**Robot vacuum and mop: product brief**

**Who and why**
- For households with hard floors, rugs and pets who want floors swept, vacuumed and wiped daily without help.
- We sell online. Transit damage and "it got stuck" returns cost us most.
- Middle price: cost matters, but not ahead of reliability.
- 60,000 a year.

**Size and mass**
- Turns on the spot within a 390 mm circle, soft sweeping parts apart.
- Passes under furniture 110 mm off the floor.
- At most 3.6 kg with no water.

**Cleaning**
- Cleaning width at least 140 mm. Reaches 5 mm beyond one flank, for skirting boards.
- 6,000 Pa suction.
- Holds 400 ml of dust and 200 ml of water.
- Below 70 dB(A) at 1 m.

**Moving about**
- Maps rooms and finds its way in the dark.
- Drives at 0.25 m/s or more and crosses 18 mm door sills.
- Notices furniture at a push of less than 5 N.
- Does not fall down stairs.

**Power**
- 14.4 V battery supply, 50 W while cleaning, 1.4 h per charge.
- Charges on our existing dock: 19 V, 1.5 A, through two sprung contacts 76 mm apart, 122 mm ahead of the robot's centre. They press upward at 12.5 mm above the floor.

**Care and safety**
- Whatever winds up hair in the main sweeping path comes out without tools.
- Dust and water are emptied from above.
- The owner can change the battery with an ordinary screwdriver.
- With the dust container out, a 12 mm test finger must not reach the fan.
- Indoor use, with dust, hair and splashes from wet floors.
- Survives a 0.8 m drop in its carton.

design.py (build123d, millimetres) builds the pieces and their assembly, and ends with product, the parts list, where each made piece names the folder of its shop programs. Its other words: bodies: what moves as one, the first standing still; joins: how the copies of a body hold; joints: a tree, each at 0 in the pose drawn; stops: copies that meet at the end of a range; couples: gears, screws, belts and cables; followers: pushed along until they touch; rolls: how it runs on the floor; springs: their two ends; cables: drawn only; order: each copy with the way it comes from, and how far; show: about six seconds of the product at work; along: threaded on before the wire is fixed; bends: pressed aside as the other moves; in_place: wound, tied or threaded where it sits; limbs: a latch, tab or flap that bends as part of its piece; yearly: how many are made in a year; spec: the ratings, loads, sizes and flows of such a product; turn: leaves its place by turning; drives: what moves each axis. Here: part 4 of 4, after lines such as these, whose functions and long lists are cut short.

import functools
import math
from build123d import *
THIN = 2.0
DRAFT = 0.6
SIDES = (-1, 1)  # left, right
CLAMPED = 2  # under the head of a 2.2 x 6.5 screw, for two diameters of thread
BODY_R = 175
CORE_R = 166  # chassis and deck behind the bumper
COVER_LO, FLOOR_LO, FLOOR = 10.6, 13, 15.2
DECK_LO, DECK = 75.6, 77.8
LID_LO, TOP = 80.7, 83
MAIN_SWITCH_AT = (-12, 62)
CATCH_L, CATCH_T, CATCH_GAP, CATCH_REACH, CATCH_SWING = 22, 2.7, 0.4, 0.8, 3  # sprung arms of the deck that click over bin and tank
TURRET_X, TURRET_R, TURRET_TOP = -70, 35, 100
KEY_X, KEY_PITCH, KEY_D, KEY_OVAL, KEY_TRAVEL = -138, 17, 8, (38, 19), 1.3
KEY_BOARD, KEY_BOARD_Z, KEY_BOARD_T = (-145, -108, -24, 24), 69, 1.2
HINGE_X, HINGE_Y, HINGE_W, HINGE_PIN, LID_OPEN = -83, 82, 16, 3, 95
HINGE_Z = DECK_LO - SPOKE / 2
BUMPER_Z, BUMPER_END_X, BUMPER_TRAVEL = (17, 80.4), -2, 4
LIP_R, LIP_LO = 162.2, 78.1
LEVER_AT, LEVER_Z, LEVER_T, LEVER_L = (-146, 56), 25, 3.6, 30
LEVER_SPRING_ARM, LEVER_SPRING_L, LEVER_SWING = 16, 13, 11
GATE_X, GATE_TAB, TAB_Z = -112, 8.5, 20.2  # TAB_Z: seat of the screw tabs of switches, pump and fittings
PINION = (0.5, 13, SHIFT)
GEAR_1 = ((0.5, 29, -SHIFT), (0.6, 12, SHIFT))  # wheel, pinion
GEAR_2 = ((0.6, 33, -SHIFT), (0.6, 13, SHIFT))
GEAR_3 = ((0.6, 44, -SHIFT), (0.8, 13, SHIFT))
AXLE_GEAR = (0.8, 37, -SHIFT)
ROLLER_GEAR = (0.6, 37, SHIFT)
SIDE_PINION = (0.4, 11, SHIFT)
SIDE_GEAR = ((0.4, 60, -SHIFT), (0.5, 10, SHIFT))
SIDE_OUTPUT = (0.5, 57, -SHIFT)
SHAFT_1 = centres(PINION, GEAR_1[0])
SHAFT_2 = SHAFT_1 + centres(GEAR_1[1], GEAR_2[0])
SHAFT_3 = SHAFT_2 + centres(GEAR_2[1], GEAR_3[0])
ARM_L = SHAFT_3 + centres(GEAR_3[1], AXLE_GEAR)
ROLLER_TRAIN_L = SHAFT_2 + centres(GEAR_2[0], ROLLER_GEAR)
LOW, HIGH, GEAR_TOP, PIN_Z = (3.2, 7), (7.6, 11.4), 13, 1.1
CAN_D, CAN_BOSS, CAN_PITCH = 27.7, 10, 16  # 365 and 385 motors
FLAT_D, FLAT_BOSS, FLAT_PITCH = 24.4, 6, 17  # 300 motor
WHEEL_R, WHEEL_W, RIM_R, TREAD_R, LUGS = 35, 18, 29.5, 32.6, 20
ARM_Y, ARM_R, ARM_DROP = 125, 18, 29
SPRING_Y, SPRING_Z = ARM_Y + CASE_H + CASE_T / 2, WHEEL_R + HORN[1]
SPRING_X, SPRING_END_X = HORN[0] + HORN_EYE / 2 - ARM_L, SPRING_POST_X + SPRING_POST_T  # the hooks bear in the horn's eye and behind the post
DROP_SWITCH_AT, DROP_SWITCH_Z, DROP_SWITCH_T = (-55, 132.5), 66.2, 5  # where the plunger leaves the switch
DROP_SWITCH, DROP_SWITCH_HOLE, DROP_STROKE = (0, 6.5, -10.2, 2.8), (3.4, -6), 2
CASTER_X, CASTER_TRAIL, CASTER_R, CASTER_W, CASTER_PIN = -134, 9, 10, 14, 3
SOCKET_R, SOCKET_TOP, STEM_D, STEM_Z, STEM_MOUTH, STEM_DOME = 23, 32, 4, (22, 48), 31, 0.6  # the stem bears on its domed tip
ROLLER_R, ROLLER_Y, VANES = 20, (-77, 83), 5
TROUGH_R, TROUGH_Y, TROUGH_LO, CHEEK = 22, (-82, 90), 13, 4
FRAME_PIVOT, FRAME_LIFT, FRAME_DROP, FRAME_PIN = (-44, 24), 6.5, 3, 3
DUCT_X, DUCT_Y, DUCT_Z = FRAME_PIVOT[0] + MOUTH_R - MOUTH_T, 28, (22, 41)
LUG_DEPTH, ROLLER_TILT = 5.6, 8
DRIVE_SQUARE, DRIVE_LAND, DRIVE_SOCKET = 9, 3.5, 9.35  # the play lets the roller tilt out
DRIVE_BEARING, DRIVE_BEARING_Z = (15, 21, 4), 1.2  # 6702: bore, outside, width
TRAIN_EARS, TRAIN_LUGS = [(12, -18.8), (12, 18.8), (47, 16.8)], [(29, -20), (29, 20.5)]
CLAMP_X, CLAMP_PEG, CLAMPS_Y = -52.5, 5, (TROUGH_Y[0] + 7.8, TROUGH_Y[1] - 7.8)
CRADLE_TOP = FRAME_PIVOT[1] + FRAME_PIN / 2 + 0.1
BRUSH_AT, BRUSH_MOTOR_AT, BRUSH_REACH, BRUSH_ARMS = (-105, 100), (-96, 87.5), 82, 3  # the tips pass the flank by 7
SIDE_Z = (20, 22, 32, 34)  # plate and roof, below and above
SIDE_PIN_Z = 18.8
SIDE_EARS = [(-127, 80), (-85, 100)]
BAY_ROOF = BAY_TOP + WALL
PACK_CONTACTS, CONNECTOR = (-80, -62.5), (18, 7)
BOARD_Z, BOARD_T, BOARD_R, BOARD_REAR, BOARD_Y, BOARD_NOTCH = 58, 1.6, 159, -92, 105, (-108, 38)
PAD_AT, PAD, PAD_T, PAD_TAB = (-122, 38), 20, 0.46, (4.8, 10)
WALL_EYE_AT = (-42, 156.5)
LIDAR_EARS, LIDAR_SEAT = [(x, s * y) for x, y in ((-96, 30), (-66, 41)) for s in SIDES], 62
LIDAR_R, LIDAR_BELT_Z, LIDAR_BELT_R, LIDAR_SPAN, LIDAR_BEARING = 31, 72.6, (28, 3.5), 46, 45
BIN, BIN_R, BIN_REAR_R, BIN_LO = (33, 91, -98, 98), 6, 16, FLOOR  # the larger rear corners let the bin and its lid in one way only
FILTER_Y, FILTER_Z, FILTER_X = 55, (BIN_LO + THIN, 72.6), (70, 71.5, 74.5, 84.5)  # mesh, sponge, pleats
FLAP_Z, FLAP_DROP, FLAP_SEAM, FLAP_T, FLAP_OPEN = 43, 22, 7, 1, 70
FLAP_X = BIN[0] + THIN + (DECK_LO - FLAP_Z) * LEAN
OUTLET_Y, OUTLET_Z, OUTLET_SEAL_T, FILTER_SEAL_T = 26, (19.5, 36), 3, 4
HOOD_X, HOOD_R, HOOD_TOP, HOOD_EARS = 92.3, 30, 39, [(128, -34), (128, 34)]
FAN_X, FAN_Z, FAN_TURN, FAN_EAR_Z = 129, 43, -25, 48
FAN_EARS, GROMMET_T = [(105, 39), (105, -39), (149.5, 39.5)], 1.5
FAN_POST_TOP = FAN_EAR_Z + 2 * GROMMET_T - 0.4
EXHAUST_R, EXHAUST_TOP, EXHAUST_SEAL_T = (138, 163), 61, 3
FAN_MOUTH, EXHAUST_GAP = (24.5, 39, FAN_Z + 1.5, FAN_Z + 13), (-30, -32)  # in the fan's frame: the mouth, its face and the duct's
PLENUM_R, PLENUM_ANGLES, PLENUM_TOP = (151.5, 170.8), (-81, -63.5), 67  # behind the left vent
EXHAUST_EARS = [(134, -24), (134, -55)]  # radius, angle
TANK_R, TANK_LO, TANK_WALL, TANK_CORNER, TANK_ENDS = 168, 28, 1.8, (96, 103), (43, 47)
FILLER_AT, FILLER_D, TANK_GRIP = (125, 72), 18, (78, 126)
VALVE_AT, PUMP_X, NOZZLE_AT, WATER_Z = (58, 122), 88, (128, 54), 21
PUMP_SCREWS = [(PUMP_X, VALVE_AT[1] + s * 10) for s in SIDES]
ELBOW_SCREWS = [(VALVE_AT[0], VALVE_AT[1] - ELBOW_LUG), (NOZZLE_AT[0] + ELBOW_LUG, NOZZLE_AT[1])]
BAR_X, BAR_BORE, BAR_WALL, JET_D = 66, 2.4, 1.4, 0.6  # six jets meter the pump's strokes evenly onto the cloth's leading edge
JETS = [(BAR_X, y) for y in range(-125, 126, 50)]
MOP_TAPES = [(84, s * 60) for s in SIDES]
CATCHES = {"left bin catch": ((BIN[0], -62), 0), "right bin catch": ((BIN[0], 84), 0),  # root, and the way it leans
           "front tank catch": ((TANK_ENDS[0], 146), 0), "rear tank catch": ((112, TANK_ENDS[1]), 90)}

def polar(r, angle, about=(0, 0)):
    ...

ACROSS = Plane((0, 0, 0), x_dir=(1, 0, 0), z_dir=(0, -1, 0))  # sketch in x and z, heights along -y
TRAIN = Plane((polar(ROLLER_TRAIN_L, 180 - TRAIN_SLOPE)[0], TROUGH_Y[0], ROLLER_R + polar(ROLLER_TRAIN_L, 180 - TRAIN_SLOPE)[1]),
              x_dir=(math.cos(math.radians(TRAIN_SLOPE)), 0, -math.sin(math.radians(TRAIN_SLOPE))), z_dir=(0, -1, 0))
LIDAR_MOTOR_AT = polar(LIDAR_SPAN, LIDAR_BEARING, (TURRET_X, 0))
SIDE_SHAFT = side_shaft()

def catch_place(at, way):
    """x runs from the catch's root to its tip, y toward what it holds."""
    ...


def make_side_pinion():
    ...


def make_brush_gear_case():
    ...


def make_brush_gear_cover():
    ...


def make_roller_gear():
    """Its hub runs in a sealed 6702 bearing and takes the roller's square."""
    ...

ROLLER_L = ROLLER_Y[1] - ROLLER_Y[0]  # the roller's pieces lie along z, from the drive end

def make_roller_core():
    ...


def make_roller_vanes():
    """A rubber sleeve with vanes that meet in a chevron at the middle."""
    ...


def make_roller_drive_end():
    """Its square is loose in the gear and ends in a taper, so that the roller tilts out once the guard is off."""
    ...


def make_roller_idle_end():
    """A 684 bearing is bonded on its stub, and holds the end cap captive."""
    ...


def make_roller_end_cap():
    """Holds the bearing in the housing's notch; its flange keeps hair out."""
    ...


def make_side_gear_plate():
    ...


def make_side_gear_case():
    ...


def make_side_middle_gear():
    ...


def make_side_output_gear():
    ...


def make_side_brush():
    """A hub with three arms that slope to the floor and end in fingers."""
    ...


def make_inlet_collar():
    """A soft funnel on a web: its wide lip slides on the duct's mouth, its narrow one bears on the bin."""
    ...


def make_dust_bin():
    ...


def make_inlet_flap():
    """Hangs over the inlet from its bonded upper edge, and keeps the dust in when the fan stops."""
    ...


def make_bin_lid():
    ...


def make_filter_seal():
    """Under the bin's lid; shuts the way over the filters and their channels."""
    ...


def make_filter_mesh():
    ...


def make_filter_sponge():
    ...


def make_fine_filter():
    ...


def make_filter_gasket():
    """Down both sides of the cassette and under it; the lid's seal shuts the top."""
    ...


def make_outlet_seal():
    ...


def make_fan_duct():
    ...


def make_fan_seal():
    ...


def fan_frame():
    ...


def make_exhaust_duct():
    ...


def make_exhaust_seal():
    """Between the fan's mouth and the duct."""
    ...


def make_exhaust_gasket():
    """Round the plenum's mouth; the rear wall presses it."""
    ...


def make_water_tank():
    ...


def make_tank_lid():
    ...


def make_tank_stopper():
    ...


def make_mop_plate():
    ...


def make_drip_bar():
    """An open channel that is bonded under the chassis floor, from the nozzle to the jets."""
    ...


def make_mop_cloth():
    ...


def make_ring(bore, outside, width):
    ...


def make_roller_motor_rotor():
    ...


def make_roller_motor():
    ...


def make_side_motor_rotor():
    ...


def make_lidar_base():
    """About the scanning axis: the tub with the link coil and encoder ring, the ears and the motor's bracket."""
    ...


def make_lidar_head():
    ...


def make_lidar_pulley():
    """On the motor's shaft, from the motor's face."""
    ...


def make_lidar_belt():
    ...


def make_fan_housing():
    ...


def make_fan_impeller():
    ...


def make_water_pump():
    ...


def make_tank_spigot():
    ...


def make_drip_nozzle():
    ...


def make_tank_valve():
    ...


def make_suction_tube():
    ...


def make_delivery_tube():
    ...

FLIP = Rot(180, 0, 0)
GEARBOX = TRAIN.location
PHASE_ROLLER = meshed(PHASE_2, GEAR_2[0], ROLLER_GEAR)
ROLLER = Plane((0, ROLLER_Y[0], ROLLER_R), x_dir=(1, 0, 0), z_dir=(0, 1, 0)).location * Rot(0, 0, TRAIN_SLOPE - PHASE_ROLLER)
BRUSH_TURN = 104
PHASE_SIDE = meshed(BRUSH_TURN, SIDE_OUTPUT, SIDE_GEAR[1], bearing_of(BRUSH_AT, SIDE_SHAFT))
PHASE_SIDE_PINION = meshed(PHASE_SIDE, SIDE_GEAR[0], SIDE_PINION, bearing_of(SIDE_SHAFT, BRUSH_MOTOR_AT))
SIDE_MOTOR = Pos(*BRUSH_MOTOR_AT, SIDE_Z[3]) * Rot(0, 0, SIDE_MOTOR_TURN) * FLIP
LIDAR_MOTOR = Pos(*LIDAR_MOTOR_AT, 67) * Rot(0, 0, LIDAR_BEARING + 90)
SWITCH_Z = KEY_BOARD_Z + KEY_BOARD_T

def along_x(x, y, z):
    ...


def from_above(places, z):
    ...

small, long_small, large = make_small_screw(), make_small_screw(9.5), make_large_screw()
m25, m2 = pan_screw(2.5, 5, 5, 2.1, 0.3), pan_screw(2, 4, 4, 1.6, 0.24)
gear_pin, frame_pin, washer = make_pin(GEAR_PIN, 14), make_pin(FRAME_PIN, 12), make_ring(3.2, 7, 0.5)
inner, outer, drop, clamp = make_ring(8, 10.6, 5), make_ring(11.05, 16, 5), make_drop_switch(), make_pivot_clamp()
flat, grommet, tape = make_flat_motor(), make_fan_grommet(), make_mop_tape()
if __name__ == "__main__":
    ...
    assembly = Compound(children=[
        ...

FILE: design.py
        *[Pos(CLAMP_X, y, CRADLE_TOP) * clamp for y in CLAMPS_Y],  # Pivot clamp
        *[Pos(CLAMP_X, y, CRADLE_TOP + THIN) * small for y in CLAMPS_Y],  # Clamp screw
        GEARBOX * make_brush_gear_case(),  # Brush gear case-1
        GEARBOX * make_brush_gear_cover(),  # Brush gear cover-1
        *[GEARBOX * Pos(*at, CLAMPED) * small for at in TRAIN_LUGS],  # Lug screw
        GEARBOX * Rot(0, 0, 90) * make_roller_motor(),  # Roller motor-1
        GEARBOX * make_roller_motor_rotor(),  # Roller motor rotor-1
        GEARBOX * Pos(ROLLER_TRAIN_L, 0) * Rot(0, 0, PHASE_ROLLER) * make_roller_gear(),  # Roller gear-1
        GEARBOX * Pos(ROLLER_TRAIN_L, 0, DRIVE_BEARING_Z) * make_ring(DRIVE_BEARING[0], 17.2, DRIVE_BEARING[2]),  # Drive bearing inner ring-1
        GEARBOX * Pos(ROLLER_TRAIN_L, 0, DRIVE_BEARING_Z) * make_ring(17.5, *DRIVE_BEARING[1:]),  # Drive bearing outer ring-1
        ROLLER * make_roller_core(),  # Roller core-1
        ROLLER * make_roller_vanes(),  # Roller vanes-1
        ROLLER * make_roller_drive_end(),  # Roller drive end-1
        ROLLER * Pos(0, 0, ROLLER_L) * make_roller_idle_end(),  # Roller idle end-1
        ROLLER * Pos(0, 0, ROLLER_L) * make_roller_end_cap(),  # Roller end cap-1
        ROLLER * Pos(0, 0, ROLLER_L + 3) * make_ring(4, 5.6, 4),  # Roller bearing inner ring-1
        ROLLER * Pos(0, 0, ROLLER_L + 3) * make_ring(5.95, 9, 4),  # Roller bearing outer ring-1
        Location() * make_side_gear_plate(),  # Side gear plate-1
        Location() * make_side_gear_case(),  # Side gear case-1
        *[place * long_small for place in from_above(SIDE_EARS, SIDE_Z[1] + THIN)],  # Side case screw
        SIDE_MOTOR * flat,  # Side brush motor-1
        SIDE_MOTOR * make_side_motor_rotor(),  # Side brush motor rotor-1
        *[place * Pos(s * FLAT_PITCH / 2, 0, THIN) * m2 for place in (SIDE_MOTOR, LIDAR_MOTOR) for s in SIDES],  # Small motor screw
        Pos(*BRUSH_MOTOR_AT, SIDE_Z[3] - LOW[0]) * Rot(0, 0, PHASE_SIDE_PINION) * FLIP * make_side_pinion(),  # Side pinion-1
        Pos(*SIDE_SHAFT, SIDE_PIN_Z) * gear_pin,  # Side gear pin-1
        Pos(*SIDE_SHAFT) * Rot(0, 0, PHASE_SIDE) * make_side_middle_gear(),  # Side middle gear-1
        Pos(*BRUSH_AT) * Rot(0, 0, BRUSH_TURN) * make_side_output_gear(),  # Side output gear-1
        Pos(*BRUSH_AT) * Rot(0, 0, BRUSH_TURN) * make_side_brush(),  # Side brush-1
        Pos(*BRUSH_AT, 4) * FLIP * small,  # Side brush screw-1
        Pos(TURRET_X, 0) * make_lidar_base(),  # Lidar base-1
        Pos(TURRET_X, 0, 62) * make_ring(34.6, 42, 7),  # Lidar bearing outer ring-1
        Pos(TURRET_X, 0, 62) * make_ring(30, 33.6, 7),  # Lidar bearing inner ring-1
        Pos(TURRET_X, 0) * make_lidar_head(),  # Lidar head-1
        LIDAR_MOTOR * flat,  # Lidar motor-1
        LIDAR_MOTOR * make_lidar_pulley(),  # Lidar motor pulley-1
        Pos(TURRET_X, 0, LIDAR_BELT_Z) * Rot(0, 0, LIDAR_BEARING) * make_lidar_belt(),  # Lidar belt-1
        *[place * small for place in from_above(LIDAR_EARS, LIDAR_SEAT + THIN)],  # Lidar screw
        Location() * make_inlet_collar(),  # Inlet collar-1
        Location() * make_dust_bin(),  # Dust bin-1
        Location() * make_bin_lid(),  # Bin lid-1
        Pos(0, 0, DECK_LO - FILTER_SEAL_T) * make_filter_seal(),  # Filter seal-1
        along_x(FLAP_X, 0, FLAP_Z) * Rot(-DRAFT, 0, 0) * make_inlet_flap(),  # Inlet flap-1
        Location() * make_filter_mesh(),  # Filter mesh-1
        along_x(FILTER_X[1], 0, sum(FILTER_Z) / 2) * make_filter_sponge(),  # Filter sponge-1
        Location() * make_fine_filter(),  # Fine filter-1
        Location() * make_filter_gasket(),  # Filter gasket-1
        along_x(HOOD_X + 0.2 - OUTLET_SEAL_T, 0, 0) * make_outlet_seal(),  # Outlet seal-1
        Location() * make_fan_duct(),  # Fan duct-1
        Location() * make_exhaust_duct(),  # Exhaust duct-1
        fan_frame() * Pos(0, EXHAUST_GAP[1] - 0.45 + EXHAUST_SEAL_T) * ACROSS.location * make_exhaust_seal(),  # Exhaust seal-1
        Location() * make_exhaust_gasket(),  # Exhaust gasket-1
        *[place * small for place in from_above(HOOD_EARS + [polar(*p) for p in EXHAUST_EARS], FLOOR + THIN)],  # Duct screw
        Pos(FAN_X, 0, HOOD_TOP) * make_fan_seal(),  # Fan seal-1
        Pos(FAN_X, 0) * make_fan_housing(),  # Fan housing-1
        Pos(FAN_X, 0) * make_fan_impeller(),  # Fan impeller-1
        *[place * grommet for place in from_above(FAN_EARS, FAN_EAR_Z)],  # Fan grommet
        *[place * washer for place in from_above(FAN_EARS, FAN_POST_TOP)],  # Fan washer
        *[place * small for place in from_above(FAN_EARS, FAN_POST_TOP + 0.5)],  # Fan screw
        Location() * make_water_tank(),  # Water tank-1
        Location() * make_tank_lid(),  # Tank lid-1
        Pos(*FILLER_AT, DECK) * make_tank_stopper(),  # Tank stopper-1
        Pos(*VALVE_AT, TANK_LO) * make_tank_valve(),  # Tank valve-1
        Pos(*VALVE_AT) * make_tank_spigot(),  # Tank spigot-1
        Pos(PUMP_X, VALVE_AT[1]) * make_water_pump(),  # Water pump-1
        *[place * small for place in from_above(PUMP_SCREWS + ELBOW_SCREWS, TAB_Z + 1.5)],  # Pump screw
        Location() * make_suction_tube(),  # Suction tube-1
        Location() * make_delivery_tube(),  # Delivery tube-1
        Pos(*NOZZLE_AT) * Rot(0, 0, 90) * make_drip_nozzle(),  # Drip nozzle-1
        Location() * make_drip_bar(),  # Drip bar-1
        Location() * make_mop_plate(),  # Mop plate-1
        *[Pos(*at) * tape for at in MOP_TAPES],  # Mop tape
        Location() * make_mop_cloth(),  # Mop cloth-1
    ])


# ---------------------------------------------------------------- product
WHITE, GREY, BLACK, NATURAL = "#f6f6f8 plastic", "#b9bbbe plastic", "#1a1a1c plastic", "#ece8dc plastic"
POM, NYLON = "acetal (POM)", "PA6-GF30"
MADE = {
    "Chassis": ("ABS", "#e4e4e6 plastic"), "Top shell": ("ABS", "#e9e9eb plastic"), "Front panel": ("ABS", WHITE), "Lid": ("ABS", WHITE),
    "Bumper": ("PC-ABS", "#e9e9eb plastic"), "Bumper window": ("PC", "#101012 plastic"), "Rear insert": ("PC", "#101012 plastic"),
    "Turret cage": ("PC-ABS", WHITE), "Key panel": ("ABS", "#ececf0 plastic"), "Key": ("ABS", WHITE),
    "Hinge arm": (NYLON, NATURAL), "Hinge bracket": (NYLON, BLACK), "Bottom cover": ("ABS", "#e4e4e6 plastic"), "Bumper strip": ("ABS", "#e4e4e6 plastic"),
    "Charging pad": ("brass C260", "nickel"), "Bumper lever": (POM, BLACK), "Lever spring": ("spring steel", "steel"),
    "Caster fork": (POM, NATURAL), "Caster roller": ("PA6", BLACK), "Caster stem": ("cold-heading steel C10C", "zinc steel"),
    "Left wheel housing": ("ABS", GREY), "Right wheel housing": ("ABS", GREY), "Wheel gear case": (NYLON, BLACK),
    "Left gear cover": (NYLON, BLACK), "Right gear cover": (NYLON, BLACK), "Motor pinion": ("brass C360", "brass"),
    "First gear": (POM, NATURAL), "Second gear": (POM, NATURAL), "Third gear": (POM, NATURAL), "Axle gear": (POM, NATURAL),
    "Wheel hub": ("ABS", "#3a3b3e plastic"), "Tyre": ("TPE", "black rubber"), "Suspension spring": ("spring steel", "steel"),
    "Brush housing": ("ABS", GREY), "Duct mouth": ("ABS", GREY), "Brush guard": ("ABS", GREY), "Guard lip": ("rubber EPDM", "black rubber"), "Pivot clamp": (POM, BLACK),
    "Brush gear case": (NYLON, BLACK), "Brush gear cover": (NYLON, BLACK), "Roller gear": (POM, NATURAL),
    "Roller core": ("ABS", BLACK), "Roller vanes": ("TPE", "#e2572b plastic"), "Roller drive end": ("ABS", GREY), "Roller idle end": ("ABS", GREY), "Roller end cap": (POM, GREY),
    "Side gear plate": (NYLON, BLACK), "Side gear case": (NYLON, BLACK), "Side pinion": ("brass C360", "brass"),
    "Side middle gear": (POM, NATURAL), "Side output gear": (POM, NATURAL), "Side brush": ("TPU", WHITE),
    "Inlet collar": ("rubber EPDM", "black rubber"), "Dust bin": ("ABS", "clear"), "Bin lid": ("ABS", "clear"), "Inlet flap": ("rubber EPDM", "black rubber"),
    "Filter sponge": ("foam", "#2c2c30 plastic"), "Filter seal": ("foam", "black rubber"), "Battery pad": ("foam", "black rubber"),
    "Outlet seal": ("foam", "black rubber"), "Fan seal": ("foam", "black rubber"), "Exhaust seal": ("foam", "black rubber"), "Fan duct": ("ABS", GREY), "Exhaust duct": ("ABS", GREY),
    "Water tank": ("ABS", "clear"), "Tank lid": ("ABS", "clear"), "Tank stopper": ("silicone", "#3f8fd0 plastic"),  # bin and tank are of the clear grade, MABS
    "Drip bar": ("ABS", GREY), "Mop plate": ("ABS", GREY), "Mop cloth": ("felt", "#a9b8c6 plastic"),
    "Main board": ("FR4", "green"), "Key board": ("FR4", "green"),
}


def unit(name, material, finish, grams, **more):
    return {"bought": name, "material": material, "finish": finish, "grams": grams, **more}


def motor_threads(d, pitch, apart):
    return [{"male": False, "d": d, "pitch": pitch, "from": [s * apart / 2, 0, 0], "to": [s * apart / 2, 0, -3.2]} for s in SIDES]


WHEEL_MOTOR = "brushed DC motor 365, 14.4 V, 6000 rpm, 7 mN m, with knurled shaft, Hall encoder and suppression capacitors"
ROLLER_MOTOR = "brushed DC motor 385, 12 V, 9500 rpm, 8 mN m, with knurled shaft and suppression capacitors"
SIDE_MOTOR_NAME = "brushed DC motor 300, 12 V, 5000 rpm, with knurled shaft and suppression capacitor"
LIDAR_MOTOR_NAME = "brushed DC motor 300, 5 V, 3500 rpm, with pulley and suppression capacitor"
LIDAR = "360 degree triangulation lidar scanner, 5 V 1.5 W, with encoder ring and inductive link"
BLOWER = "brushless fan motor with impeller, volute, driver and tacho, 14.4 V 32 W, 30000 rpm, 6000 Pa"
DROP = "sealed long-stroke microswitch 13 x 6.5 x 5, 0.1 A, makes at 0.8 of 2 mm"
TACT = "soft-travel tact key 6 x 6 x 5, surface mount, 1.6 N, makes at 1 of 1.3 mm"
BOUGHT = {
    **{f"{name} screw": {"bought": "TAPPING 2.2x6.5"} for name in ("Key board", "Turret", "Bracket", "Lever", "Fan", "Cover", "Board", "Sensor", "Case", "Clamp", "Lug", "Side brush", "Lidar", "Duct", "Pump")},
    **{f"{name} screw": {"bought": "TAPPING 2.2x9.5"} for name in ("Side case", "Lid", "Switch")},
    **{f"{name} screw": {"bought": "TAPPING 2.9x9.5"} for name in ("Shell", "Housing", "Wheel")},
    "Motor screw": {"bought": "ISO7045 M2.5x5"}, "Small motor screw": {"bought": "ISO7045 M2x4"},  # both with a thread-locking patch
    "Lever washer": {"bought": "ISO7089 M3"}, "Fan washer": {"bought": "ISO7089 M3"},
    "Gear pin": {"bought": "ISO2338 2x14"}, "Side gear pin": {"bought": "ISO2338 2x14"},
    "Frame pin": unit("steel pin 3 x 12, one end knurled", "steel", "zinc steel", 0.65), "Caster axle": {"bought": "ISO2338 3x20"},
    **{f"{name} bearing {part} ring": {"bought": f"BEARING {size}"} for name, size in (("Axle", 688), ("Roller", 684)) for part in ("inner", "outer")},
    **{f"Drive bearing {part} ring": unit("sealed ball bearing 6702-2RS, 15 x 21 x 4", "steel", "steel", grams) for part, grams in (("inner", 1.4), ("outer", 2))},
    "Wheel motor": unit(WHEEL_MOTOR, "steel", "zinc steel", 66, threads=motor_threads(2.5, 0.45, CAN_PITCH)), "Wheel motor rotor": unit(WHEEL_MOTOR, "steel", "blackened steel", 3),
    "Roller motor": unit(ROLLER_MOTOR, "steel", "zinc steel", 74, threads=motor_threads(2.5, 0.45, CAN_PITCH)), "Roller motor rotor": unit(ROLLER_MOTOR, "steel", "steel", 1.6),
    "Side brush motor": unit(SIDE_MOTOR_NAME, "steel", "zinc steel", 21.5, threads=motor_threads(2, 0.4, FLAT_PITCH)), "Side brush motor rotor": unit(SIDE_MOTOR_NAME, "steel", "steel", 0.5),
    "Lidar motor": unit(LIDAR_MOTOR_NAME, "steel", "zinc steel", 21.5, threads=motor_threads(2, 0.4, FLAT_PITCH)), "Lidar motor pulley": unit(LIDAR_MOTOR_NAME, "brass", "brass", 1.5),
    "Lidar base": unit(LIDAR, "PC", BLACK, 62), "Lidar head": unit(LIDAR, "PC", "#101012 plastic", 68),
    "Lidar bearing outer ring": unit(LIDAR, "steel", "steel", 17), "Lidar bearing inner ring": unit(LIDAR, "steel", "steel", 9),
    "Lidar belt": unit("round drive belt 1.5 mm, endless, 190 long", "rubber", "black rubber", 0.4),
    "Fan housing": unit(BLOWER, "PBT-GF30", BLACK, 122), "Fan impeller": unit(BLOWER, "PBT-GF30", GREY, 28),
    "Fan grommet": unit("soft mounting grommet, groove 6 x 1.5, bore 4, flanges 9", "rubber", "black rubber", 0.23),
    "Battery": unit("lithium-ion battery pack 4S2P 18650, 14.4 V 6.4 Ah, with protection board and thermistor", "steel", "#2a62c9 plastic", 415),
    "Battery connector": unit("snap-in connector with five sprung contacts, 3 mm pitch, 5 A each", "PBT", BLACK, 1.2),
    "Wheel drop switch": unit(DROP, "PBT", BLACK, 0.5), "Wheel drop plunger": unit(DROP, "PBT", "red plastic", 0.01),
    "Key switch": unit(TACT, "PBT", BLACK, 0.2), "Key switch stem": unit(TACT, "PBT", BLACK, 0.03),
    "Main switch": unit("snap-in slide switch, 30 V 0.5 A", "PA6", "red plastic", 2),
    "Bumper switch": unit("slotted optical switch, 3 mm slot, 3.3 V", "PC", BLACK, 1),
    "Cliff sensor": unit("reflective infrared cliff sensor, 3.3 V", "PC", "#101012 plastic", 3),
    "Infrared sensor": unit("infrared range sensor with dock receiver, 3.3 V", "PC", "#101012 plastic", 3),
    "Speaker": unit("mylar voice speaker 28 x 5, 8 ohm, 0.5 W", "steel", "zinc steel", 5.5),
    "Filter mesh": unit("nylon filter mesh in a frame, 110 x 55", "PA6", GREY, 5), "Fine filter": unit("pleated E11 filter cassette, 106 x 53.5 x 10", "ABS", WHITE, 14),
    "Water pump": unit("solenoid diaphragm water pump, 12 V 1.5 W", "PP", BLACK, 16),
    "Tank spigot": unit("barbed elbow with spigot and lug, for 2 mm tube", "PP", NATURAL, 0.4), "Drip nozzle": unit("barbed elbow with drip nozzle and lug, for 2 mm tube", "PP", NATURAL, 0.4),
    "Tank valve": unit("silicone slit valve grommet, 8 mm", "silicone", "black rubber", 0.4),
    "Suction tube": unit("silicone tube 2 x 4, 14 long", "silicone", "clear", 0.2, tube=4), "Delivery tube": unit("silicone tube 2 x 4, 80 long", "silicone", "clear", 0.9, tube=4),
    "Mop tape": unit("hook-and-loop tape, 25 wide: self-adhesive hook half, sew-on loop half", "PA6", WHITE, 1.5),
    "Lid magnet": unit("neodymium disc magnet 8 x 2, N35", "steel", "nickel", 0.75),
    "Filter gasket": unit("self-adhesive foam sealing strip 8 x 3, 220 long", "foam", "black rubber", 0.6),
    "Exhaust gasket": unit("self-adhesive foam sealing strip 3 x 3, 140 long", "foam", "black rubber", 0.2),
}


def some(name, first, last=None):
    """Names of copies: the first so many, or from first to last."""
    return [f"{name}-{k}" for k in (range(first, last + 1) if last else range(1, first + 1))]


def hinge(name, on, at, axis, **more):
    return {"name": name, "type": "hinge", "on": on, "moves": name, "at": list(at), "axis": list(axis), **more}


def slide(name, on, at, axis, travel, **more):
    return {"name": name, "type": "slide", "on": on, "moves": name, "at": list(at), "axis": list(axis), "range": [0, travel], **more}


def mesh(follows, drive, follower, driver, between):
    return {"follows": follows, "drive": drive, "ratio": -driver[1] / follower[1], "between": between}


def put(copies, way=None, travel=110):
    copies = [copies] if isinstance(copies, str) else copies
    return {"put": copies, "from": list(way), "travel": travel} if way else {"put": copies}


UP, DOWN, LEFT, RIGHT, FRONT, BACK = (0, 0, 1), (0, 0, -1), (0, -1, 0), (0, 1, 0), (-1, 0, 0), (1, 0, 0)
HANDS = [(1, -1, "left"), (2, 1, "right")]  # copy number, side, name


def wheel_bodies(k, side):
    return {f"{side} arm": [f"Wheel gear case-{k}", f"{side.title()} gear cover-1", f"Wheel motor-{k}", f"Axle bearing outer ring-{k}", *some("Motor screw", 2 * k - 1, 2 * k),
                            *some("Gear pin", 3 * k - 2, 3 * k), *some("Case screw", 4 * k - 3, 4 * k)],
            f"{side} wheel": [f"{name}-{k}" for name in ("Axle gear", "Axle bearing inner ring", "Wheel hub", "Tyre", "Wheel screw")],
            f"{side} third gear": [f"Third gear-{k}"], f"{side} second gear": [f"Second gear-{k}"], f"{side} first gear": [f"First gear-{k}"],
            f"{side} rotor": [f"Wheel motor rotor-{k}", f"Motor pinion-{k}"], f"{side} drop plunger": [f"Wheel drop plunger-{k}"],
            f"{side} bumper lever": [f"Bumper lever-{k}"],
            f"{side} key": [f"Key-{k}"], f"{side} key stem": [f"Key switch stem-{k}"]}


def side_joints(k, s, side):
    shafts = (("wheel", ARM_L), ("third gear", SHAFT_3), ("second gear", SHAFT_2), ("first gear", SHAFT_1), ("rotor", 0))
    return [hinge(f"{side} arm", "chassis", (-ARM_L, s * ARM_Y, WHEEL_R), RIGHT, range=[0, ARM_DROP], lifted=True),
            *[hinge(f"{side} {name}", f"{side} arm", (x - ARM_L, s * ARM_Y, WHEEL_R), LEFT) for name, x in shafts],
            slide(f"{side} drop plunger", "chassis", (DROP_SWITCH_AT[0], s * DROP_SWITCH_AT[1], DROP_SWITCH_Z), BACK, DROP_STROKE),
            hinge(f"{side} bumper lever", "chassis", (LEVER_AT[0], s * LEVER_AT[1], LEVER_Z), (0, 0, -s), range=[0, LEVER_SWING]),
            *[slide(f"{side} {name}", "chassis", (KEY_X, s * KEY_PITCH / 2, z), DOWN, KEY_TRAVEL) for name, z in (("key", TOP), ("key stem", SWITCH_Z))]]


def wheel_couples(k, side):
    return [mesh(f"{side} third gear", f"{side} wheel", GEAR_3[1], AXLE_GEAR, [f"Third gear-{k}", f"Axle gear-{k}"]),
            mesh(f"{side} second gear", f"{side} third gear", GEAR_2[1], GEAR_3[0], [f"Second gear-{k}", f"Third gear-{k}"]),
            mesh(f"{side} first gear", f"{side} second gear", GEAR_1[1], GEAR_2[0], [f"First gear-{k}", f"Second gear-{k}"]),
            mesh(f"{side} rotor", f"{side} first gear", PINION, GEAR_1[0], [f"Motor pinion-{k}", f"First gear-{k}"])]


def geared_motor(name, motor, k, pinion, way):
    """A motor with its pinion pressed on; the pinion then passes the hole for the motor's boss."""
    return {"group": name, "steps": [put([f"{motor}-{k}", f"{motor} rotor-{k}"]), put(pinion, way)]}


def wheel_module(k, s, side):
    out, inboard = (0, s, 0), (0, -s, 0)
    return [{"group": f"{side} wheel", "steps": [put(f"Wheel hub-{k}"), {"put": [f"Tyre-{k}"], "in_place": "poured"}]},  # injected over the hub
            geared_motor(f"{side} motor", "Wheel motor", k, f"Motor pinion-{k}", out),
            {"group": f"{side} arm", "steps": [
                put(f"Wheel gear case-{k}"), put(f"@{side} motor", inboard), put(some("Motor screw", 2 * k - 1, 2 * k), out),
                put(some("Gear pin", 3 * k - 2, 3 * k), out), put([f"Axle bearing inner ring-{k}", f"Axle bearing outer ring-{k}"], out),
                put([f"First gear-{k}", f"Third gear-{k}"], out), put([f"Second gear-{k}", f"Axle gear-{k}"], out), put(f"{side.title()} gear cover-1", out),
                put(some("Case screw", 4 * k - 3, 4 * k), out), put(f"@{side} wheel", inboard), put(f"Wheel screw-{k}", inboard)]},
            put(f"@{side} arm", UP), put(f"{side.title()} wheel housing-1", UP), put(some("Housing screw", 3 * k - 2, 3 * k), DOWN),
            put([f"Wheel drop switch-{k}", f"Wheel drop plunger-{k}"], UP), put(f"Switch screw-{k}", UP), put(f"Suspension spring-{k}", UP)]


def catch_limb(name, at, way):
    place = catch_place(at, way)
    corners = [tuple((place * Pos(*corner)).position) for corner in ((0, -CATCH_GAP - CATCH_T - 0.5, DECK_LO - 0.5), (CATCH_L + 0.5, CATCH_REACH + 0.5, LID_LO))]
    return {"name": name, "of": "Top shell-1", "box": [list(map(min, *corners)), list(map(max, *corners))],
            "at": list((place * Pos(0, -CATCH_GAP - CATCH_T / 2, DECK)).position), "axis": list(DOWN), "range": [0, CATCH_SWING]}


def aside(held, angle=CATCH_SWING):
    return {name: angle for name in CATCHES if held in name}


def train_at(x):
    return tuple(TRAIN.from_local_coords((x, 0, 0)))


# Plugs on the main board: reference, place, angle of the pin row, pins, JST series. Those that one lead can reach differ in series or pins, or share a pin-out
ZH, PH, EH, XH = "ZH", "PH", "EH", "XH"
PLUG_PITCH = {ZH: 1.5, PH: 2, EH: 2.5, XH: 2.5}
PLUGS = {"battery": ("J1", (-97, -60), 90, 5, XH), "roller": ("J2", (-97, -75.5), 90, 2, XH), "left wheel": ("J3", (-97, -91), 90, 7, PH), "fan": ("J4", (-109, -99), 0, 4, XH),
         "speaker": ("J5", (-122, -88), 90, 2, PH), "left sensors": ("J6", (-133, -68), 90, 6, PH), "dock": ("J7", (-144, -46), 90, 2, EH), "right sensors": ("J8", (-133, 68), 90, 8, PH),
         "main switch": ("J9", (-122, 88.75), 90, 3, ZH), "pump": ("J10", (-108, 99), 0, 2, PH), "right wheel": ("J11", (-97, 92), 90, 7, PH), "side brush": ("J12", (-97, 78), 90, 2, PH),
         "lidar motor": ("J13", (-97, 69), 90, 2, ZH), "lidar": ("J14", (-97, 58), 90, 4, PH), "keys": ("J15", (-121.5, 38), 90, 7, ZH)}
KEY_PLUG = (-111.6, -4)


def headings(path):
    steps = [(b - a).normalized() for a, b in zip(path, path[1:])]
    return [(a + b).normalized() for a, b in zip(steps[:1] + steps, steps + steps[-1:])]


def cable(d, colour, points, on="chassis"):
    """One wire; it starts on the body named."""
    path = [Vector(p) for p in points]
    return {"d": d, "finish": f"{colour} plastic", "through": [["chassis" if k else on, list(p), list(way)] for k, (p, way) in enumerate(zip(path, headings(path)))]}


def socket(plug, pin):
    """The top of a plug's pin; pin 0 is its last one, the ground."""
    _, at, angle, count, series = PLUGS[plug]
    return Vector(*polar(((pin or count) - (count + 1) / 2) * PLUG_PITCH[series], angle, at), BOARD_Z + BOARD_T + 7)

def lead(d, colour, plug, terminals, *points, pins=(1, 0), on="chassis"):
    """A wire and its black return, side by side from a part's two terminals through the points to two pins of a plug.
    Further signal cores run with the pair."""
    starts, ends = [Vector(p) for p in terminals], [socket(plug, pin) for pin in pins]
    path = [(starts[0] + starts[1]) / 2, *map(Vector, points), (ends[0] + ends[1]) / 2]
    across, wires = starts[1] - starts[0], [[start] for start in starts]
    for point, way in zip(path[1:-1], headings(path)[1:]):
        across = (across - way * across.dot(way)).normalized()
        for wire, s in zip(wires, SIDES):
            wire.append(point + across * (s * 0.6 * d))
    return [cable(d, finish, [*wire, end], on) for wire, end, finish in zip(wires, ends, (colour, "black"))]


def pair(x, y, z, dx=0.0, dy=0.0, dz=0.0):
    return [(x + s * dx, y + s * dy, z + s * dz) for s in SIDES]


def tags(motor, d, length):
    """The ends of a can motor's two solder tags."""
    return [tuple((motor * Pos(s * (d / 2 - 3), 0, -length - 2.6)).position) for s in SIDES]


def side_leads(s, side):
    flip = lambda *points: [(x, s * y, z) for x, y, z in points]
    run = lambda d, colour, plug, terminals, *points, **more: lead(d, colour, plug, flip(*terminals), *flip(*points), **more)
    sensors = f"{side} sensors"
    return [*run(1.4, "red", f"{side} wheel", pair(-ARM_L, 87.3, 44.4, dx=1.5), (-60, 80.5, 45.5), (-56, 77.5, 52), (-55.5, 83, 58), (-59, 93, 61), (-69, 96.5, 63), (-82, 94, 65), pins=(1, 2), on=f"{side} arm"),
            *run(1, "yellow", f"{side} wheel", pair(-45.4, 126.25, DROP_SWITCH_Z, dy=2.55), (-40, 125, 67.5), (-38.5, 119, 68.5), (-47, 112, 68), (-70, 106.5, 67), (-86, 101, 67), pins=(6, 7)),
            *run(1, "blue", sensors, pair(-149, 39, 19.3, dy=1), (-151, 40, 32), (-155, 43.5, 52), (-155.5, 46, 61), (-146, 55, 68), pins=(2, 0)),
            *run(1, "blue", sensors, pair(-97.5, 120.5, 19.3, dx=1), (-102, 121, 30), (-112, 114, 52), (-121, 108, 62), (-130, 88, 70), pins=(3, 0)),
            *run(1, "white", sensors, pair(GATE_X, LEVER_AT[1], LEVER_Z + 4.6, dy=1), (-116, 56, 35), (-127, 58, 40), (-139, 69, 50), (-144.5, 75, 59), (-143, 73, 68), pins=(4, 0)),
            *run(1, "orange", sensors, pair(-120.8, 97.8, 48, dz=1), (-119.5, 93, 51), (-132, 86, 53), (-139.5, 84.5, 58), (-139, 81, 68), pins=(5, 0))]


def dock_leads():
    """One wire from each charging pad's blade."""
    blade = lambda s: (PAD_AT[0] + PAD / 2 - PAD_T / 2, s * PAD_AT[1], FLOOR_LO - PAD_T + PAD_TAB[1])
    return [cable(1.3, "red", [blade(1), (-113, 36, 32), (-122, 12, 48), (-146, -28, 51), (-156, -34, 53), (-157.2, -36.6, 60), (-152, -42, 69), socket("dock", 1)]),
            cable(1.3, "black", [blade(-1), (-115, -37, 32), (-134, -33, 46), (-154, -37, 52), (-156.6, -39, 60), (-152, -43.4, 66), socket("dock", 2)])]


product = {
    "name": "Robot vacuum and mop with lidar",
    "yearly": 60000,
    "pieces": {**{name: {"folder": name.lower().replace(" ", "_"), "material": material, "finish": finish} for name, (material, finish) in MADE.items()}, **BOUGHT},
    "bodies": {
        "chassis": ["Chassis-1"], **wheel_bodies(1, "left"), **wheel_bodies(2, "right"),
        "lid": ["Lid-1", "Lid magnet-2", *some("Hinge arm", 2), *some("Lid screw", 4)], "bumper": ["Bumper-1", "Bumper window-1"],
        "caster swivel": ["Caster fork-1", "Caster stem-1", "Caster axle-1"], "caster wheel": ["Caster roller-1"],
        "brush frame": ["Brush housing-1", "Duct mouth-1", "Brush guard-1", "Guard lip-1", *some("Frame pin", 2), "Brush gear case-1", "Brush gear cover-1", *some("Lug screw", 2), "Roller motor-1",
                        *some("Motor screw", 5, 6), *some("Gear pin", 7, 8), *some("Case screw", 9, 11), "Roller end cap-1", "Roller bearing outer ring-1", "Drive bearing outer ring-1"],
        "roller": ["Roller gear-1", "Roller core-1", "Roller vanes-1", "Roller drive end-1", "Roller idle end-1", "Roller bearing inner ring-1", "Drive bearing inner ring-1"],
        "roller idler": ["Second gear-3"], "roller first gear": ["First gear-3"], "roller rotor": ["Roller motor rotor-1", "Motor pinion-3"],
        "side brush": ["Side output gear-1", "Side brush-1", "Side brush screw-1"], "side middle gear": ["Side middle gear-1"], "side rotor": ["Side brush motor rotor-1", "Side pinion-1"],
        "lidar": ["Lidar head-1", "Lidar bearing inner ring-1"], "lidar rotor": ["Lidar motor pulley-1"], "fan": ["Fan impeller-1"],
        "bin": ["Dust bin-1", "Bin lid-1", "Filter seal-1", "Inlet flap-1", "Filter mesh-1", "Filter sponge-1", "Fine filter-1", "Filter gasket-1"], "tank": ["Water tank-1", "Tank lid-1", "Tank stopper-1", "Tank valve-1"],
    },
    "joins": [
        ["Bumper window-1", "Bumper-1", "weld"], ["Front panel-1", "Top shell-1", "snap"], ["Main switch-1", "Top shell-1", "snap"], ["Speaker-1", "Chassis-1", "glue"],
        ["Lid magnet-1", "Top shell-1", "glue"], ["Lid magnet-2", "Lid-1", "glue"], ["Filter gasket-1", "Fine filter-1", "glue"],
        ["Exhaust gasket-1", "Exhaust duct-1", "glue"], ["Exhaust seal-1", "Exhaust duct-1", "glue"], ["Drip bar-1", "Chassis-1", "glue"], ["Drip nozzle-1", "Chassis-1", "press"],
        *[[name, "Top shell-1", "glue"] for name in some("Rear insert", 2)], *[[name, "Key board-1", "solder"] for name in some("Key switch", 2)],
        *[[name, "Chassis-1", "snap"] for name in some("Cliff sensor", 4)], ["Mop plate-1", "Chassis-1", "snap"],
        *[[name, "Chassis-1", "glue"] for name in some("Charging pad", 2)], ["Battery connector-1", "Chassis-1", "snap"], ["Battery pad-1", "Chassis-1", "glue"],
        *[[name, "Mop plate-1", "glue"] for name in some("Mop tape", 2)], *[["Mop cloth-1", name, "sew"] for name in some("Mop tape", 2)],  # the tape's halves peel apart
        ["Caster stem-1", "Caster fork-1", "press"], ["Caster axle-1", "Caster fork-1", "snap"],
        *[pair for k, _, side in HANDS for pair in (
            [f"Motor pinion-{k}", f"Wheel motor rotor-{k}", "press"], [f"Tyre-{k}", f"Wheel hub-{k}", "overmould"], [f"Axle bearing outer ring-{k}", f"Wheel gear case-{k}", "press"],
            *[[pin, f"Wheel gear case-{k}", "press"] for pin in some("Gear pin", 3 * k - 2, 3 * k)])],
        ["Motor pinion-3", "Roller motor rotor-1", "press"], *[[pin, "Brush gear case-1", "press"] for pin in some("Gear pin", 7, 8)],
        *[[pin, "Brush housing-1", "press"] for pin in some("Frame pin", 2)], ["Brush guard-1", "Brush housing-1", "snap"], ["Guard lip-1", "Brush guard-1", "glue"],
        ["Roller vanes-1", "Roller core-1", "overmould"], ["Roller drive end-1", "Roller core-1", "glue"], ["Roller idle end-1", "Roller core-1", "glue"],
        ["Drive bearing outer ring-1", "Brush gear case-1", "press"], ["Roller bearing outer ring-1", "Roller end cap-1", "press"], ["Roller bearing inner ring-1", "Roller idle end-1", "glue"],
        ["Duct mouth-1", "Brush housing-1", "glue"], ["Inlet collar-1", "Chassis-1", "glue"], ["Filter seal-1", "Bin lid-1", "glue"],
        ["Side pinion-1", "Side brush motor rotor-1", "press"], ["Side gear pin-1", "Side gear plate-1", "press"],
        ["Bin lid-1", "Dust bin-1", "snap"], ["Inlet flap-1", "Dust bin-1", "glue"], ["Outlet seal-1", "Fan duct-1", "glue"], ["Fan seal-1", "Fan duct-1", "glue"],
        ["Tank lid-1", "Water tank-1", "weld"], ["Tank stopper-1", "Tank lid-1", "press"], ["Tank valve-1", "Water tank-1", "press"],  # the valve is buttoned in by its flanges
        ["Suction tube-1", "Tank spigot-1", "press"], ["Suction tube-1", "Water pump-1", "press"],
        ["Delivery tube-1", "Water pump-1", "press"], ["Delivery tube-1", "Drip nozzle-1", "press"],
    ],
    "joints": [
        *[joint for hand in HANDS for joint in side_joints(*hand)],
        hinge("lid", "chassis", (HINGE_X, 0, HINGE_Z), LEFT, range=[0, LID_OPEN], holds_by="hand"),  # shut, its magnets hold it
        slide("bumper", "chassis", (-BODY_R, 0, LIP_LO), BACK, BUMPER_TRAVEL),  # it also gives 2.5 to either side
        hinge("caster swivel", "chassis", (CASTER_X, 0, SOCKET_TOP), UP), hinge("caster wheel", "caster swivel", (CASTER_X + CASTER_TRAIL, 0, CASTER_R), LEFT),
        hinge("brush frame", "chassis", (FRAME_PIVOT[0], 0, FRAME_PIVOT[1]), LEFT, range=[-FRAME_DROP, FRAME_LIFT], holds_by="load", lifted=True),
        *[hinge(name, "brush frame", train_at(x), LEFT) for name, x in (("roller", ROLLER_TRAIN_L), ("roller idler", SHAFT_2), ("roller first gear", SHAFT_1), ("roller rotor", 0))],
        *[hinge(name, "chassis", (*at, SIDE_Z[1]), UP) for name, at in (("side brush", BRUSH_AT), ("side middle gear", SIDE_SHAFT), ("side rotor", BRUSH_MOTOR_AT))],
        hinge("lidar", "chassis", (TURRET_X, 0, LIDAR_BELT_Z), UP), hinge("lidar rotor", "chassis", (*LIDAR_MOTOR_AT, LIDAR_BELT_Z), UP),
        hinge("fan", "chassis", (FAN_X, 0, FAN_Z), DOWN),
        slide("bin", "chassis", (62, 0, BIN_LO), UP, 70, comes_out=True, holds_by="hand", after={"lid": LID_OPEN, **aside("bin")}),
        slide("tank", "chassis", (*VALVE_AT, TANK_LO), UP, 60, comes_out=True, holds_by="hand", after={"lid": LID_OPEN, **aside("tank")}),
    ],
    "stops": [
        *[stop for k, _, side in HANDS for stop in (
            *[{"joint": f"{side} arm", "at": at, "between": [f"{side.title()} gear cover-1", f"{side.title()} wheel housing-1"]} for at in (0, ARM_DROP)],
            {"joint": f"{side} key", "at": 0, "between": [f"Key-{k}", "Key panel-1"]}, {"joint": f"{side} key", "at": KEY_TRAVEL, "between": [f"Key-{k}", "Top shell-1"]})],
        {"joint": "lid", "at": 0, "between": ["Lid-1", "Top shell-1"]}, {"joint": "lid", "at": LID_OPEN, "between": ["Hinge arm-1", "Top shell-1"]},
        *[{"joint": "bumper", "at": at, "between": ["Bumper-1", "Top shell-1"]} for at in (0, BUMPER_TRAVEL)],
        {"joint": "brush frame", "at": -FRAME_DROP, "between": ["Brush housing-1", "Chassis-1"]}, {"joint": "brush frame", "at": FRAME_LIFT, "between": ["Brush housing-1", "Top shell-1"]},
        {"joint": "bin", "at": 0, "between": ["Dust bin-1", "Chassis-1"]}, {"joint": "tank", "at": 0, "between": ["Water tank-1", "Chassis-1"]},
    ],
    "couples": [
        *wheel_couples(1, "left"), *wheel_couples(2, "right"),
        mesh("roller idler", "roller", GEAR_2[0], ROLLER_GEAR, ["Second gear-3", "Roller gear-1"]),
        mesh("roller first gear", "roller idler", GEAR_1[1], GEAR_2[0], ["First gear-3", "Second gear-3"]),
        mesh("roller rotor", "roller first gear", PINION, GEAR_1[0], ["Motor pinion-3", "First gear-3"]),
        mesh("side middle gear", "side brush", SIDE_GEAR[1], SIDE_OUTPUT, ["Side middle gear-1", "Side output gear-1"]),
        mesh("side rotor", "side middle gear", SIDE_PINION, SIDE_GEAR[0], ["Side pinion-1", "Side middle gear-1"]),
        {"follows": "lidar rotor", "drive": "lidar", "between": ["Lidar motor pulley-1", "Lidar head-1"], "belt": "Lidar belt-1"},
    ],
    "followers": [follower for k, _, side in HANDS for follower in (
        {"joint": f"{side} bumper lever", "between": [f"Bumper lever-{k}", "Bumper-1"], "toward": -1},
        {"joint": f"{side} key stem", "between": [f"Key switch stem-{k}", f"Key-{k}"], "toward": -1},
        {"joint": f"{side} drop plunger", "between": [f"Wheel drop plunger-{k}", f"{side.title()} gear cover-1"], "toward": -1})],
    "springs": [spring for k, s, side in HANDS for spring in (
        {"copy": f"Suspension spring-{k}", "from": [f"{side} arm", [SPRING_X, s * SPRING_Y, SPRING_Z]], "to": ["chassis", [SPRING_END_X, s * SPRING_Y, SPRING_Z]]},
        {"copy": f"Lever spring-{k}", "from": [f"{side} bumper lever", [LEVER_AT[0] + 2, s * (LEVER_AT[1] + LEVER_SPRING_ARM), LEVER_Z]],
         "to": ["chassis", [LEVER_AT[0] + 2 + LEVER_SPRING_L, s * (LEVER_AT[1] + LEVER_SPRING_ARM), LEVER_Z]]})],
    "limbs": [{"name": "inlet flap", "of": "Inlet flap-1", "box": [[-DUCT_Y - 2, -FLAP_DROP - 1, -1], [DUCT_Y + 2, 0, FLAP_T + 1]], "at": [FLAP_X + FLAP_T, 0, FLAP_Z], "axis": list(LEFT), "range": [0, FLAP_OPEN]},
              *[catch_limb(name, *catch) for name, catch in CATCHES.items()]],
    "bends": [["Inlet collar-1", "Duct mouth-1"], ["Inlet collar-1", "Dust bin-1"]],
    "rolls": {"along": list(FRONT), "wheels": [["left wheel", "Tyre-1"], ["right wheel", "Tyre-2"], ["caster wheel", "Caster roller-1"]]},
    "drives": [
        *[{"joint": f"{side} wheel", "by": [f"Wheel motor-{k}", f"Wheel motor rotor-{k}"], "rated": 0.28, "peak": 1.0, "speed": 490} for k, _, side in HANDS],
        {"joint": "roller", "by": ["Roller motor-1", "Roller motor rotor-1"], "rated": 0.047, "peak": 0.16, "speed": 7200},
        {"joint": "side brush", "by": ["Side brush motor-1", "Side brush motor rotor-1"], "rated": 0.015, "peak": 0.08, "speed": 850},
        {"joint": "lidar", "by": ["Lidar motor-1", "Lidar motor pulley-1"], "rated": 0.004, "peak": 0.015, "speed": 1800},
        {"joint": "fan", "by": ["Fan housing-1", "Fan impeller-1"], "rated": 0.008, "peak": 0.016, "speed": 180000},
    ],
    # Rails: VBAT 14.4 V, 3.5 A running (50 W) and 7.4 A for seconds, from the pack through two contacts and wires a pole, J1 and an 8 A fuse;
    # DOCK 19 V, 1.5 A from the pads through J7 to the charger, which needs no controller: 0.13 A into a flat pack, then 1.33 A up to 16.8 V;
    # +5V 1.2 A from the step-down converter, fed by pack or dock, which the main switch (J9) enables above 12 V; +3V3 0.6 A from the regulator.
    # Wheel motors: a DRV8871 bridge each, limited to 1.1 A, on J3 and J11 with their encoders and drop switches.
    # Roller (J2, cut off at 2.5 A) and side brush (J12, at 0.12 A), each read by a shunt, pump (J10) and lidar motor (J13, 5 V): a low-side switch and a diode each.
    # Fan: its own driver, on J4 behind a high-side switch, with speed and tacho lines. Lidar: 5 V and a serial line to the computer on J14. Speaker: amplifier on J5.
    # Cliff, bumper and infrared sensors: 3.3 V and controller inputs on J6 and J8. Keys and lamps: J15.
    # Either key or a dropped wheel stops the drives; the main switch cuts the logic rails, and every drive's input is pulled off.
    "cables": [
        *side_leads(-1, "left"), *side_leads(1, "right"), *dock_leads(),
        *[wire for pins, dx, up in (((1, 4), -3, 0), ((2, 5), 3, 4)) for wire in
          lead(1.6, "red", "battery", pair(PACK_CONTACTS[0] + dx, PACK_CONTACTS[1], BAY_ROOF + 3, dy=2), (-81.5 + dx, -62.3, 62.5 + up / 2), (-89, -61.5, 67 + up), pins=pins)],  # two wires a pole
        *lead(1.5, "red", "roller", tags(GEARBOX * Rot(0, 0, 90), CAN_D, 37.8), (-34, -31, 57), (-46, -33, 64), (-56, -50, 65), (-66, -64, 64), (-86, -70, 64), pins=(2, 1), on="brush frame"),
        *lead(1.6, "red", "fan", pair(129, -18.5, 63, dx=1), (127, -34, 66), (114, -76, 67), (94, -110, 67), (52, -126, 66), (30, -130.8, 64), (12, -131, 63), (-18, -131, 63), (-31, -129.6, 63), (-39, -120, 63), (-48, -115, 63), (-72, -112, 63.5), (-94, -108, 67)),
        *lead(1.1, "blue", "pump", pair(80, 128.1, 24, dx=1), (75, 135, 22), (54, 142, 21), (41, 151, 23), (34, 154, 42), (33, 151, 59), (29, 139, 65), (16, 131, 63.5), (2, 131, 63), (-18, 131, 63), (-31, 129.6, 63), (-39, 120, 63), (-48, 115, 63), (-72, 112, 63.5), (-94, 108, 67), pins=(2, 1)),
        *lead(1, "white", "speaker", pair(-100, -92, 18.9, dy=1), (-104, -99, 32), (-109, -107, 52), (-113, -108, 62), (-118, -98, 70)),
        *lead(1.1, "red", "side brush", tags(SIDE_MOTOR, FLAT_D, 12.3), (-88, 85, 58), (-90, 82, 65), pins=(2, 1)),
        *lead(1.1, "red", "lidar motor", tags(LIDAR_MOTOR, FLAT_D, 12.3), (-36, 34, 44), (-34, 48, 46), (-50, 57, 57), (-80, 66, 63), pins=(2, 1)),
        *lead(1.2, "orange", "lidar", pair(-82, 30.9, 66, dz=1), (-86, 41, 67), (-92, 51, 68)),
        # the two leads of the top have service loops, and are plugged in while it is held 100 above the chassis
        *lead(1, "white", "main switch", pair(MAIN_SWITCH_AT[0] - 4.2, MAIN_SWITCH_AT[1], 70, dy=2), (-24, 58, 69), (-22, 50, 66), (-6, 48, 64), (10, 54, 64), (14, 72, 64), (2, 88, 65), (-22, 92, 67),
              (-44, 96, 68), (-72, 102, 67), (-100, 103, 71), (-114, 95, 71), pins=(1, 2)),
        *lead(1, "white", "keys", pair(KEY_BOARD[1] + 0.1, KEY_PLUG[1], KEY_BOARD_Z + 1.6, dz=0.7), (-105.4, 2, 72), (-104.6, 18, 71.5), (-108, 32, 70.5), (-111, 48, 70), (-112, 66, 70), (-112, 79, 70.5),
              (-117, 85, 71), (-124, 82, 71), (-126.5, 70, 70.5), (-126.5, 56, 70.5)),
        *lead(1, "orange", "right sensors", pair(-155.4, 0, 46, dy=1), (-153.4, 0, 50), (-157, 2, 54), (-161, 4.5, 59), (-156, 14, 66), (-146, 42, 70), pins=(6, 0)),
        *lead(1, "orange", "right sensors", pair(WALL_EYE_AT[0], 152.9, 48, dz=1), (-50, 150, 56), (-70, 147, 64), (-98, 126, 66), (-127, 97, 72), pins=(7, 0)),
    ],
    "order": [
        put("Chassis-1"), put("Drip bar-1", DOWN), put(some("Charging pad", 2), DOWN), put("Battery connector-1", DOWN), put("Battery pad-1", DOWN),
        put(some("Cliff sensor", 4), UP), put("Speaker-1", UP), put(some("Bumper switch", 2), UP), put(some("Sensor screw", 5, 6), UP),
        *[{"put": [f"Bumper lever-{k}"], "turn": {"at": [LEVER_AT[0], s * LEVER_AT[1], LEVER_Z], "axis": [0, 0, -s], "angle": LEVER_SWING + 1}, "path": [[0, 0, 80]]} for k, s, _ in HANDS],
        put(some("Lever washer", 2), UP), put(some("Lever screw", 2), UP), put(some("Lever spring", 2), UP),
        {"group": "caster roller", "steps": [put("Caster roller-1"), put("Caster axle-1", LEFT)]},
        {"group": "caster", "steps": [put("Caster fork-1"), put("Caster stem-1", UP), put("@caster roller", DOWN)]},
        geared_motor("side motor", "Side brush motor", 1, "Side pinion-1", DOWN), geared_motor("roller motor", "Roller motor", 1, "Motor pinion-3", LEFT),
        {"group": "side drive", "steps": [put("Side gear case-1"), put("@side motor", UP), put(some("Small motor screw", 2), DOWN)]},
        put("Side gear plate-1", UP), put("Side gear pin-1", UP), put("Side output gear-1", UP), put("Side middle gear-1", UP), put("@side drive", UP), put(some("Side case screw", 2), UP),
        {"group": "roller", "steps": [put("Roller core-1"), {"put": ["Roller vanes-1"], "in_place": "poured"},  # injected over the core
                                      put("Roller drive end-1", LEFT), put("Roller idle end-1", RIGHT), put("Roller end cap-1", RIGHT), put(["Roller bearing inner ring-1", "Roller bearing outer ring-1"], RIGHT)]},
        {"group": "roller drive", "steps": [put("Brush gear case-1"), put("@roller motor", RIGHT), put(some("Motor screw", 5, 6), LEFT),
                                            put(some("Gear pin", 7, 8), LEFT), put(["Drive bearing inner ring-1", "Drive bearing outer ring-1"], LEFT),
                                            put("First gear-3", LEFT), put("Second gear-3", LEFT), put("Roller gear-1", LEFT), put("Brush gear cover-1", LEFT),
                                            put(some("Case screw", 9, 11), LEFT)]},
        {"group": "brush module", "steps": [put("Brush housing-1"), put("Frame pin-1", LEFT), put("Frame pin-2", RIGHT), put("Duct mouth-1", BACK), put("@roller drive", LEFT), put(some("Lug screw", 2), LEFT)]},
        put("@brush module", UP), {"put": some("Pivot clamp", 2), "path": [[0, 0, 2], [-4, 0, 0], [0, 0, 100]]}, put(some("Clamp screw", 2), UP), put("Inlet collar-1", UP),
        {"put": ["@roller"], "turn": {"at": [0, TROUGH_Y[0] - DRIVE_LAND / 2, ROLLER_R], "axis": list(FRONT), "angle": ROLLER_TILT}, "path": [[0, *polar(5.6, -ROLLER_TILT)], [0, 0, -80]]},
        put("Brush guard-1", DOWN), put("Guard lip-1", DOWN),
        *wheel_module(*HANDS[0]), *wheel_module(*HANDS[1]), put(some("Infrared sensor", 4), UP), put(some("Sensor screw", 4), UP),
        {"group": "fan duct", "steps": [put("Fan duct-1"), put("Outlet seal-1", FRONT), put("Fan seal-1", UP)]},
        {"group": "exhaust", "steps": [put("Exhaust duct-1"), put("Exhaust seal-1", (*polar(1, 90 + FAN_TURN), 0)), put("Exhaust gasket-1", (*polar(1, sum(PLENUM_ANGLES) / 2), 0))]},
        put("@fan duct", UP), put("@exhaust", UP), put(some("Duct screw", 4), UP),
        {"group": "fan", "steps": [put(["Fan housing-1", "Fan impeller-1"]), put(some("Fan grommet", 3), UP)]}, put("@fan", UP), put(some("Fan washer", 3), UP), put(some("Fan screw", 3), UP),
        {"group": "pump", "steps": [put("Water pump-1"), put("Suction tube-1", FRONT), put("Tank spigot-1", FRONT), put("Delivery tube-1", BACK), put("Drip nozzle-1", LEFT)]},
        put("@pump", UP), put(some("Pump screw", 4), UP),
        {"group": "lidar", "steps": [put(["Lidar base-1", "Lidar head-1", "Lidar bearing outer ring-1", "Lidar bearing inner ring-1"]), put(["Lidar motor-1", "Lidar motor pulley-1"], DOWN),
                                     put(some("Small motor screw", 3, 4), UP), {"put": ["Lidar belt-1"], "in_place": "wound"}]},  # stretched over the pulleys
        put("@lidar", UP), put(some("Lidar screw", 4), UP), put("Main board-1", UP), put(some("Board screw", 6), UP),
        {"group": "bin lid", "steps": [put("Bin lid-1"), put("Filter seal-1", DOWN)]},
        {"group": "filter", "steps": [put("Fine filter-1"), put("Filter gasket-1", DOWN)]},
        {"group": "bin", "steps": [put("Dust bin-1"), {"put": ["Inlet flap-1"], "path": [[6, 0, 0], [0, 0, 70]]}, put("Filter mesh-1", UP), put("@filter", UP), put("Filter sponge-1", UP), put("@bin lid", UP)]}, put("@bin", UP),
        {"group": "tank", "steps": [put("Water tank-1"), put("Tank valve-1", DOWN), put("Tank lid-1", UP), put("Tank stopper-1", UP)]}, put("@tank", UP),
        {"group": "bumper", "steps": [put("Bumper-1"), put("Bumper window-1", FRONT, 200)]},
        {"group": "key board", "steps": [put("Key board-1"), *[put([f"Key switch-{k}", f"Key switch stem-{k}"], UP) for k in (1, 2)]]},
        {"group": "lid", "steps": [put("Lid-1"), put("Lid magnet-2", DOWN)]},
        {"group": "top", "steps": [
            put("Top shell-1"), put("Lid magnet-1", UP), {"put": ["Rear insert-1"], "path": [[0, 20, 0], [0, 0, -80]]}, {"put": ["Rear insert-2"], "path": [[0, -20, 0], [0, 0, -80]]},
            put("Turret cage-1", UP), put(some("Turret screw", 3), DOWN), put("Main switch-1", UP), put("@key board", DOWN), put(some("Key board screw", 3), DOWN),
            put(some("Hinge arm", 2), DOWN), put(some("Hinge bracket", 2), DOWN), put(some("Bracket screw", 4), DOWN), put("@bumper", UP),
            put(some("Key", 2), UP), put("Key panel-1", UP), put("Front panel-1", UP), put("@lid", UP), put(some("Lid screw", 4), DOWN)]},
        put("@top", UP), put(some("Shell screw", 6), DOWN), put("Battery-1", DOWN), put("@caster", DOWN), put("Bottom cover-1", DOWN), put("Bumper strip-1", DOWN),
        put(some("Cover screw", 12), DOWN), put("Side brush-1", DOWN), put("Side brush screw-1", DOWN),
        {"group": "mop", "steps": [put("Mop plate-1"), put(some("Mop tape", 2), DOWN), put("Mop cloth-1", DOWN)]}, put("@mop", DOWN),
    ],
    "show": [
        {"move": {"roll": 300, "roller": 2160, "side brush": 720, "lidar": 1080, "fan": 3600, "inlet flap": FLAP_OPEN}, "seconds": 2, "steady": True},
        {"move": {"bumper": BUMPER_TRAVEL, "brush frame": FRAME_LIFT}, "seconds": 0.3},
        {"move": {"bumper": 0, "brush frame": 0, "roll": 180, "roller": 3240, "side brush": 1080, "lidar": 1620, "fan": 5400}, "seconds": 1},
        {"move": {"inlet flap": 0, "lid": LID_OPEN, **aside("catch")}, "seconds": 1}, {"move": {"bin": 70, "tank": 60}, "seconds": 0.8}, {"move": {"bin": 0, "tank": 0}, "seconds": 0.6},
        {"move": {"lid": 0, **aside("catch", 0)}, "seconds": 0.8},
    ],
    "spec": {"size": [2 * BODY_R, 2 * BODY_R, TURRET_TOP], "grams": 3200,
             "volts": 14.4, "watts": 50, "run_hours": 1.4,
             "flows": [{"of": "water", "bar": 0.2, "in": [*VALVE_AT, TANK_LO + 2], "out": [*JETS[0], FLOOR_LO - BAR_BORE / 2], "bore": 1.2},
                       {"of": "air", "bar": 0.06, "in": [DUCT_X, 0, sum(DUCT_Z) / 2], "out": [*polar(CORE_R, sum(PLENUM_ANGLES) / 2), FAN_Z],
                        "open": {"inlet flap": FLAP_OPEN}, "bore": 5}]},
}
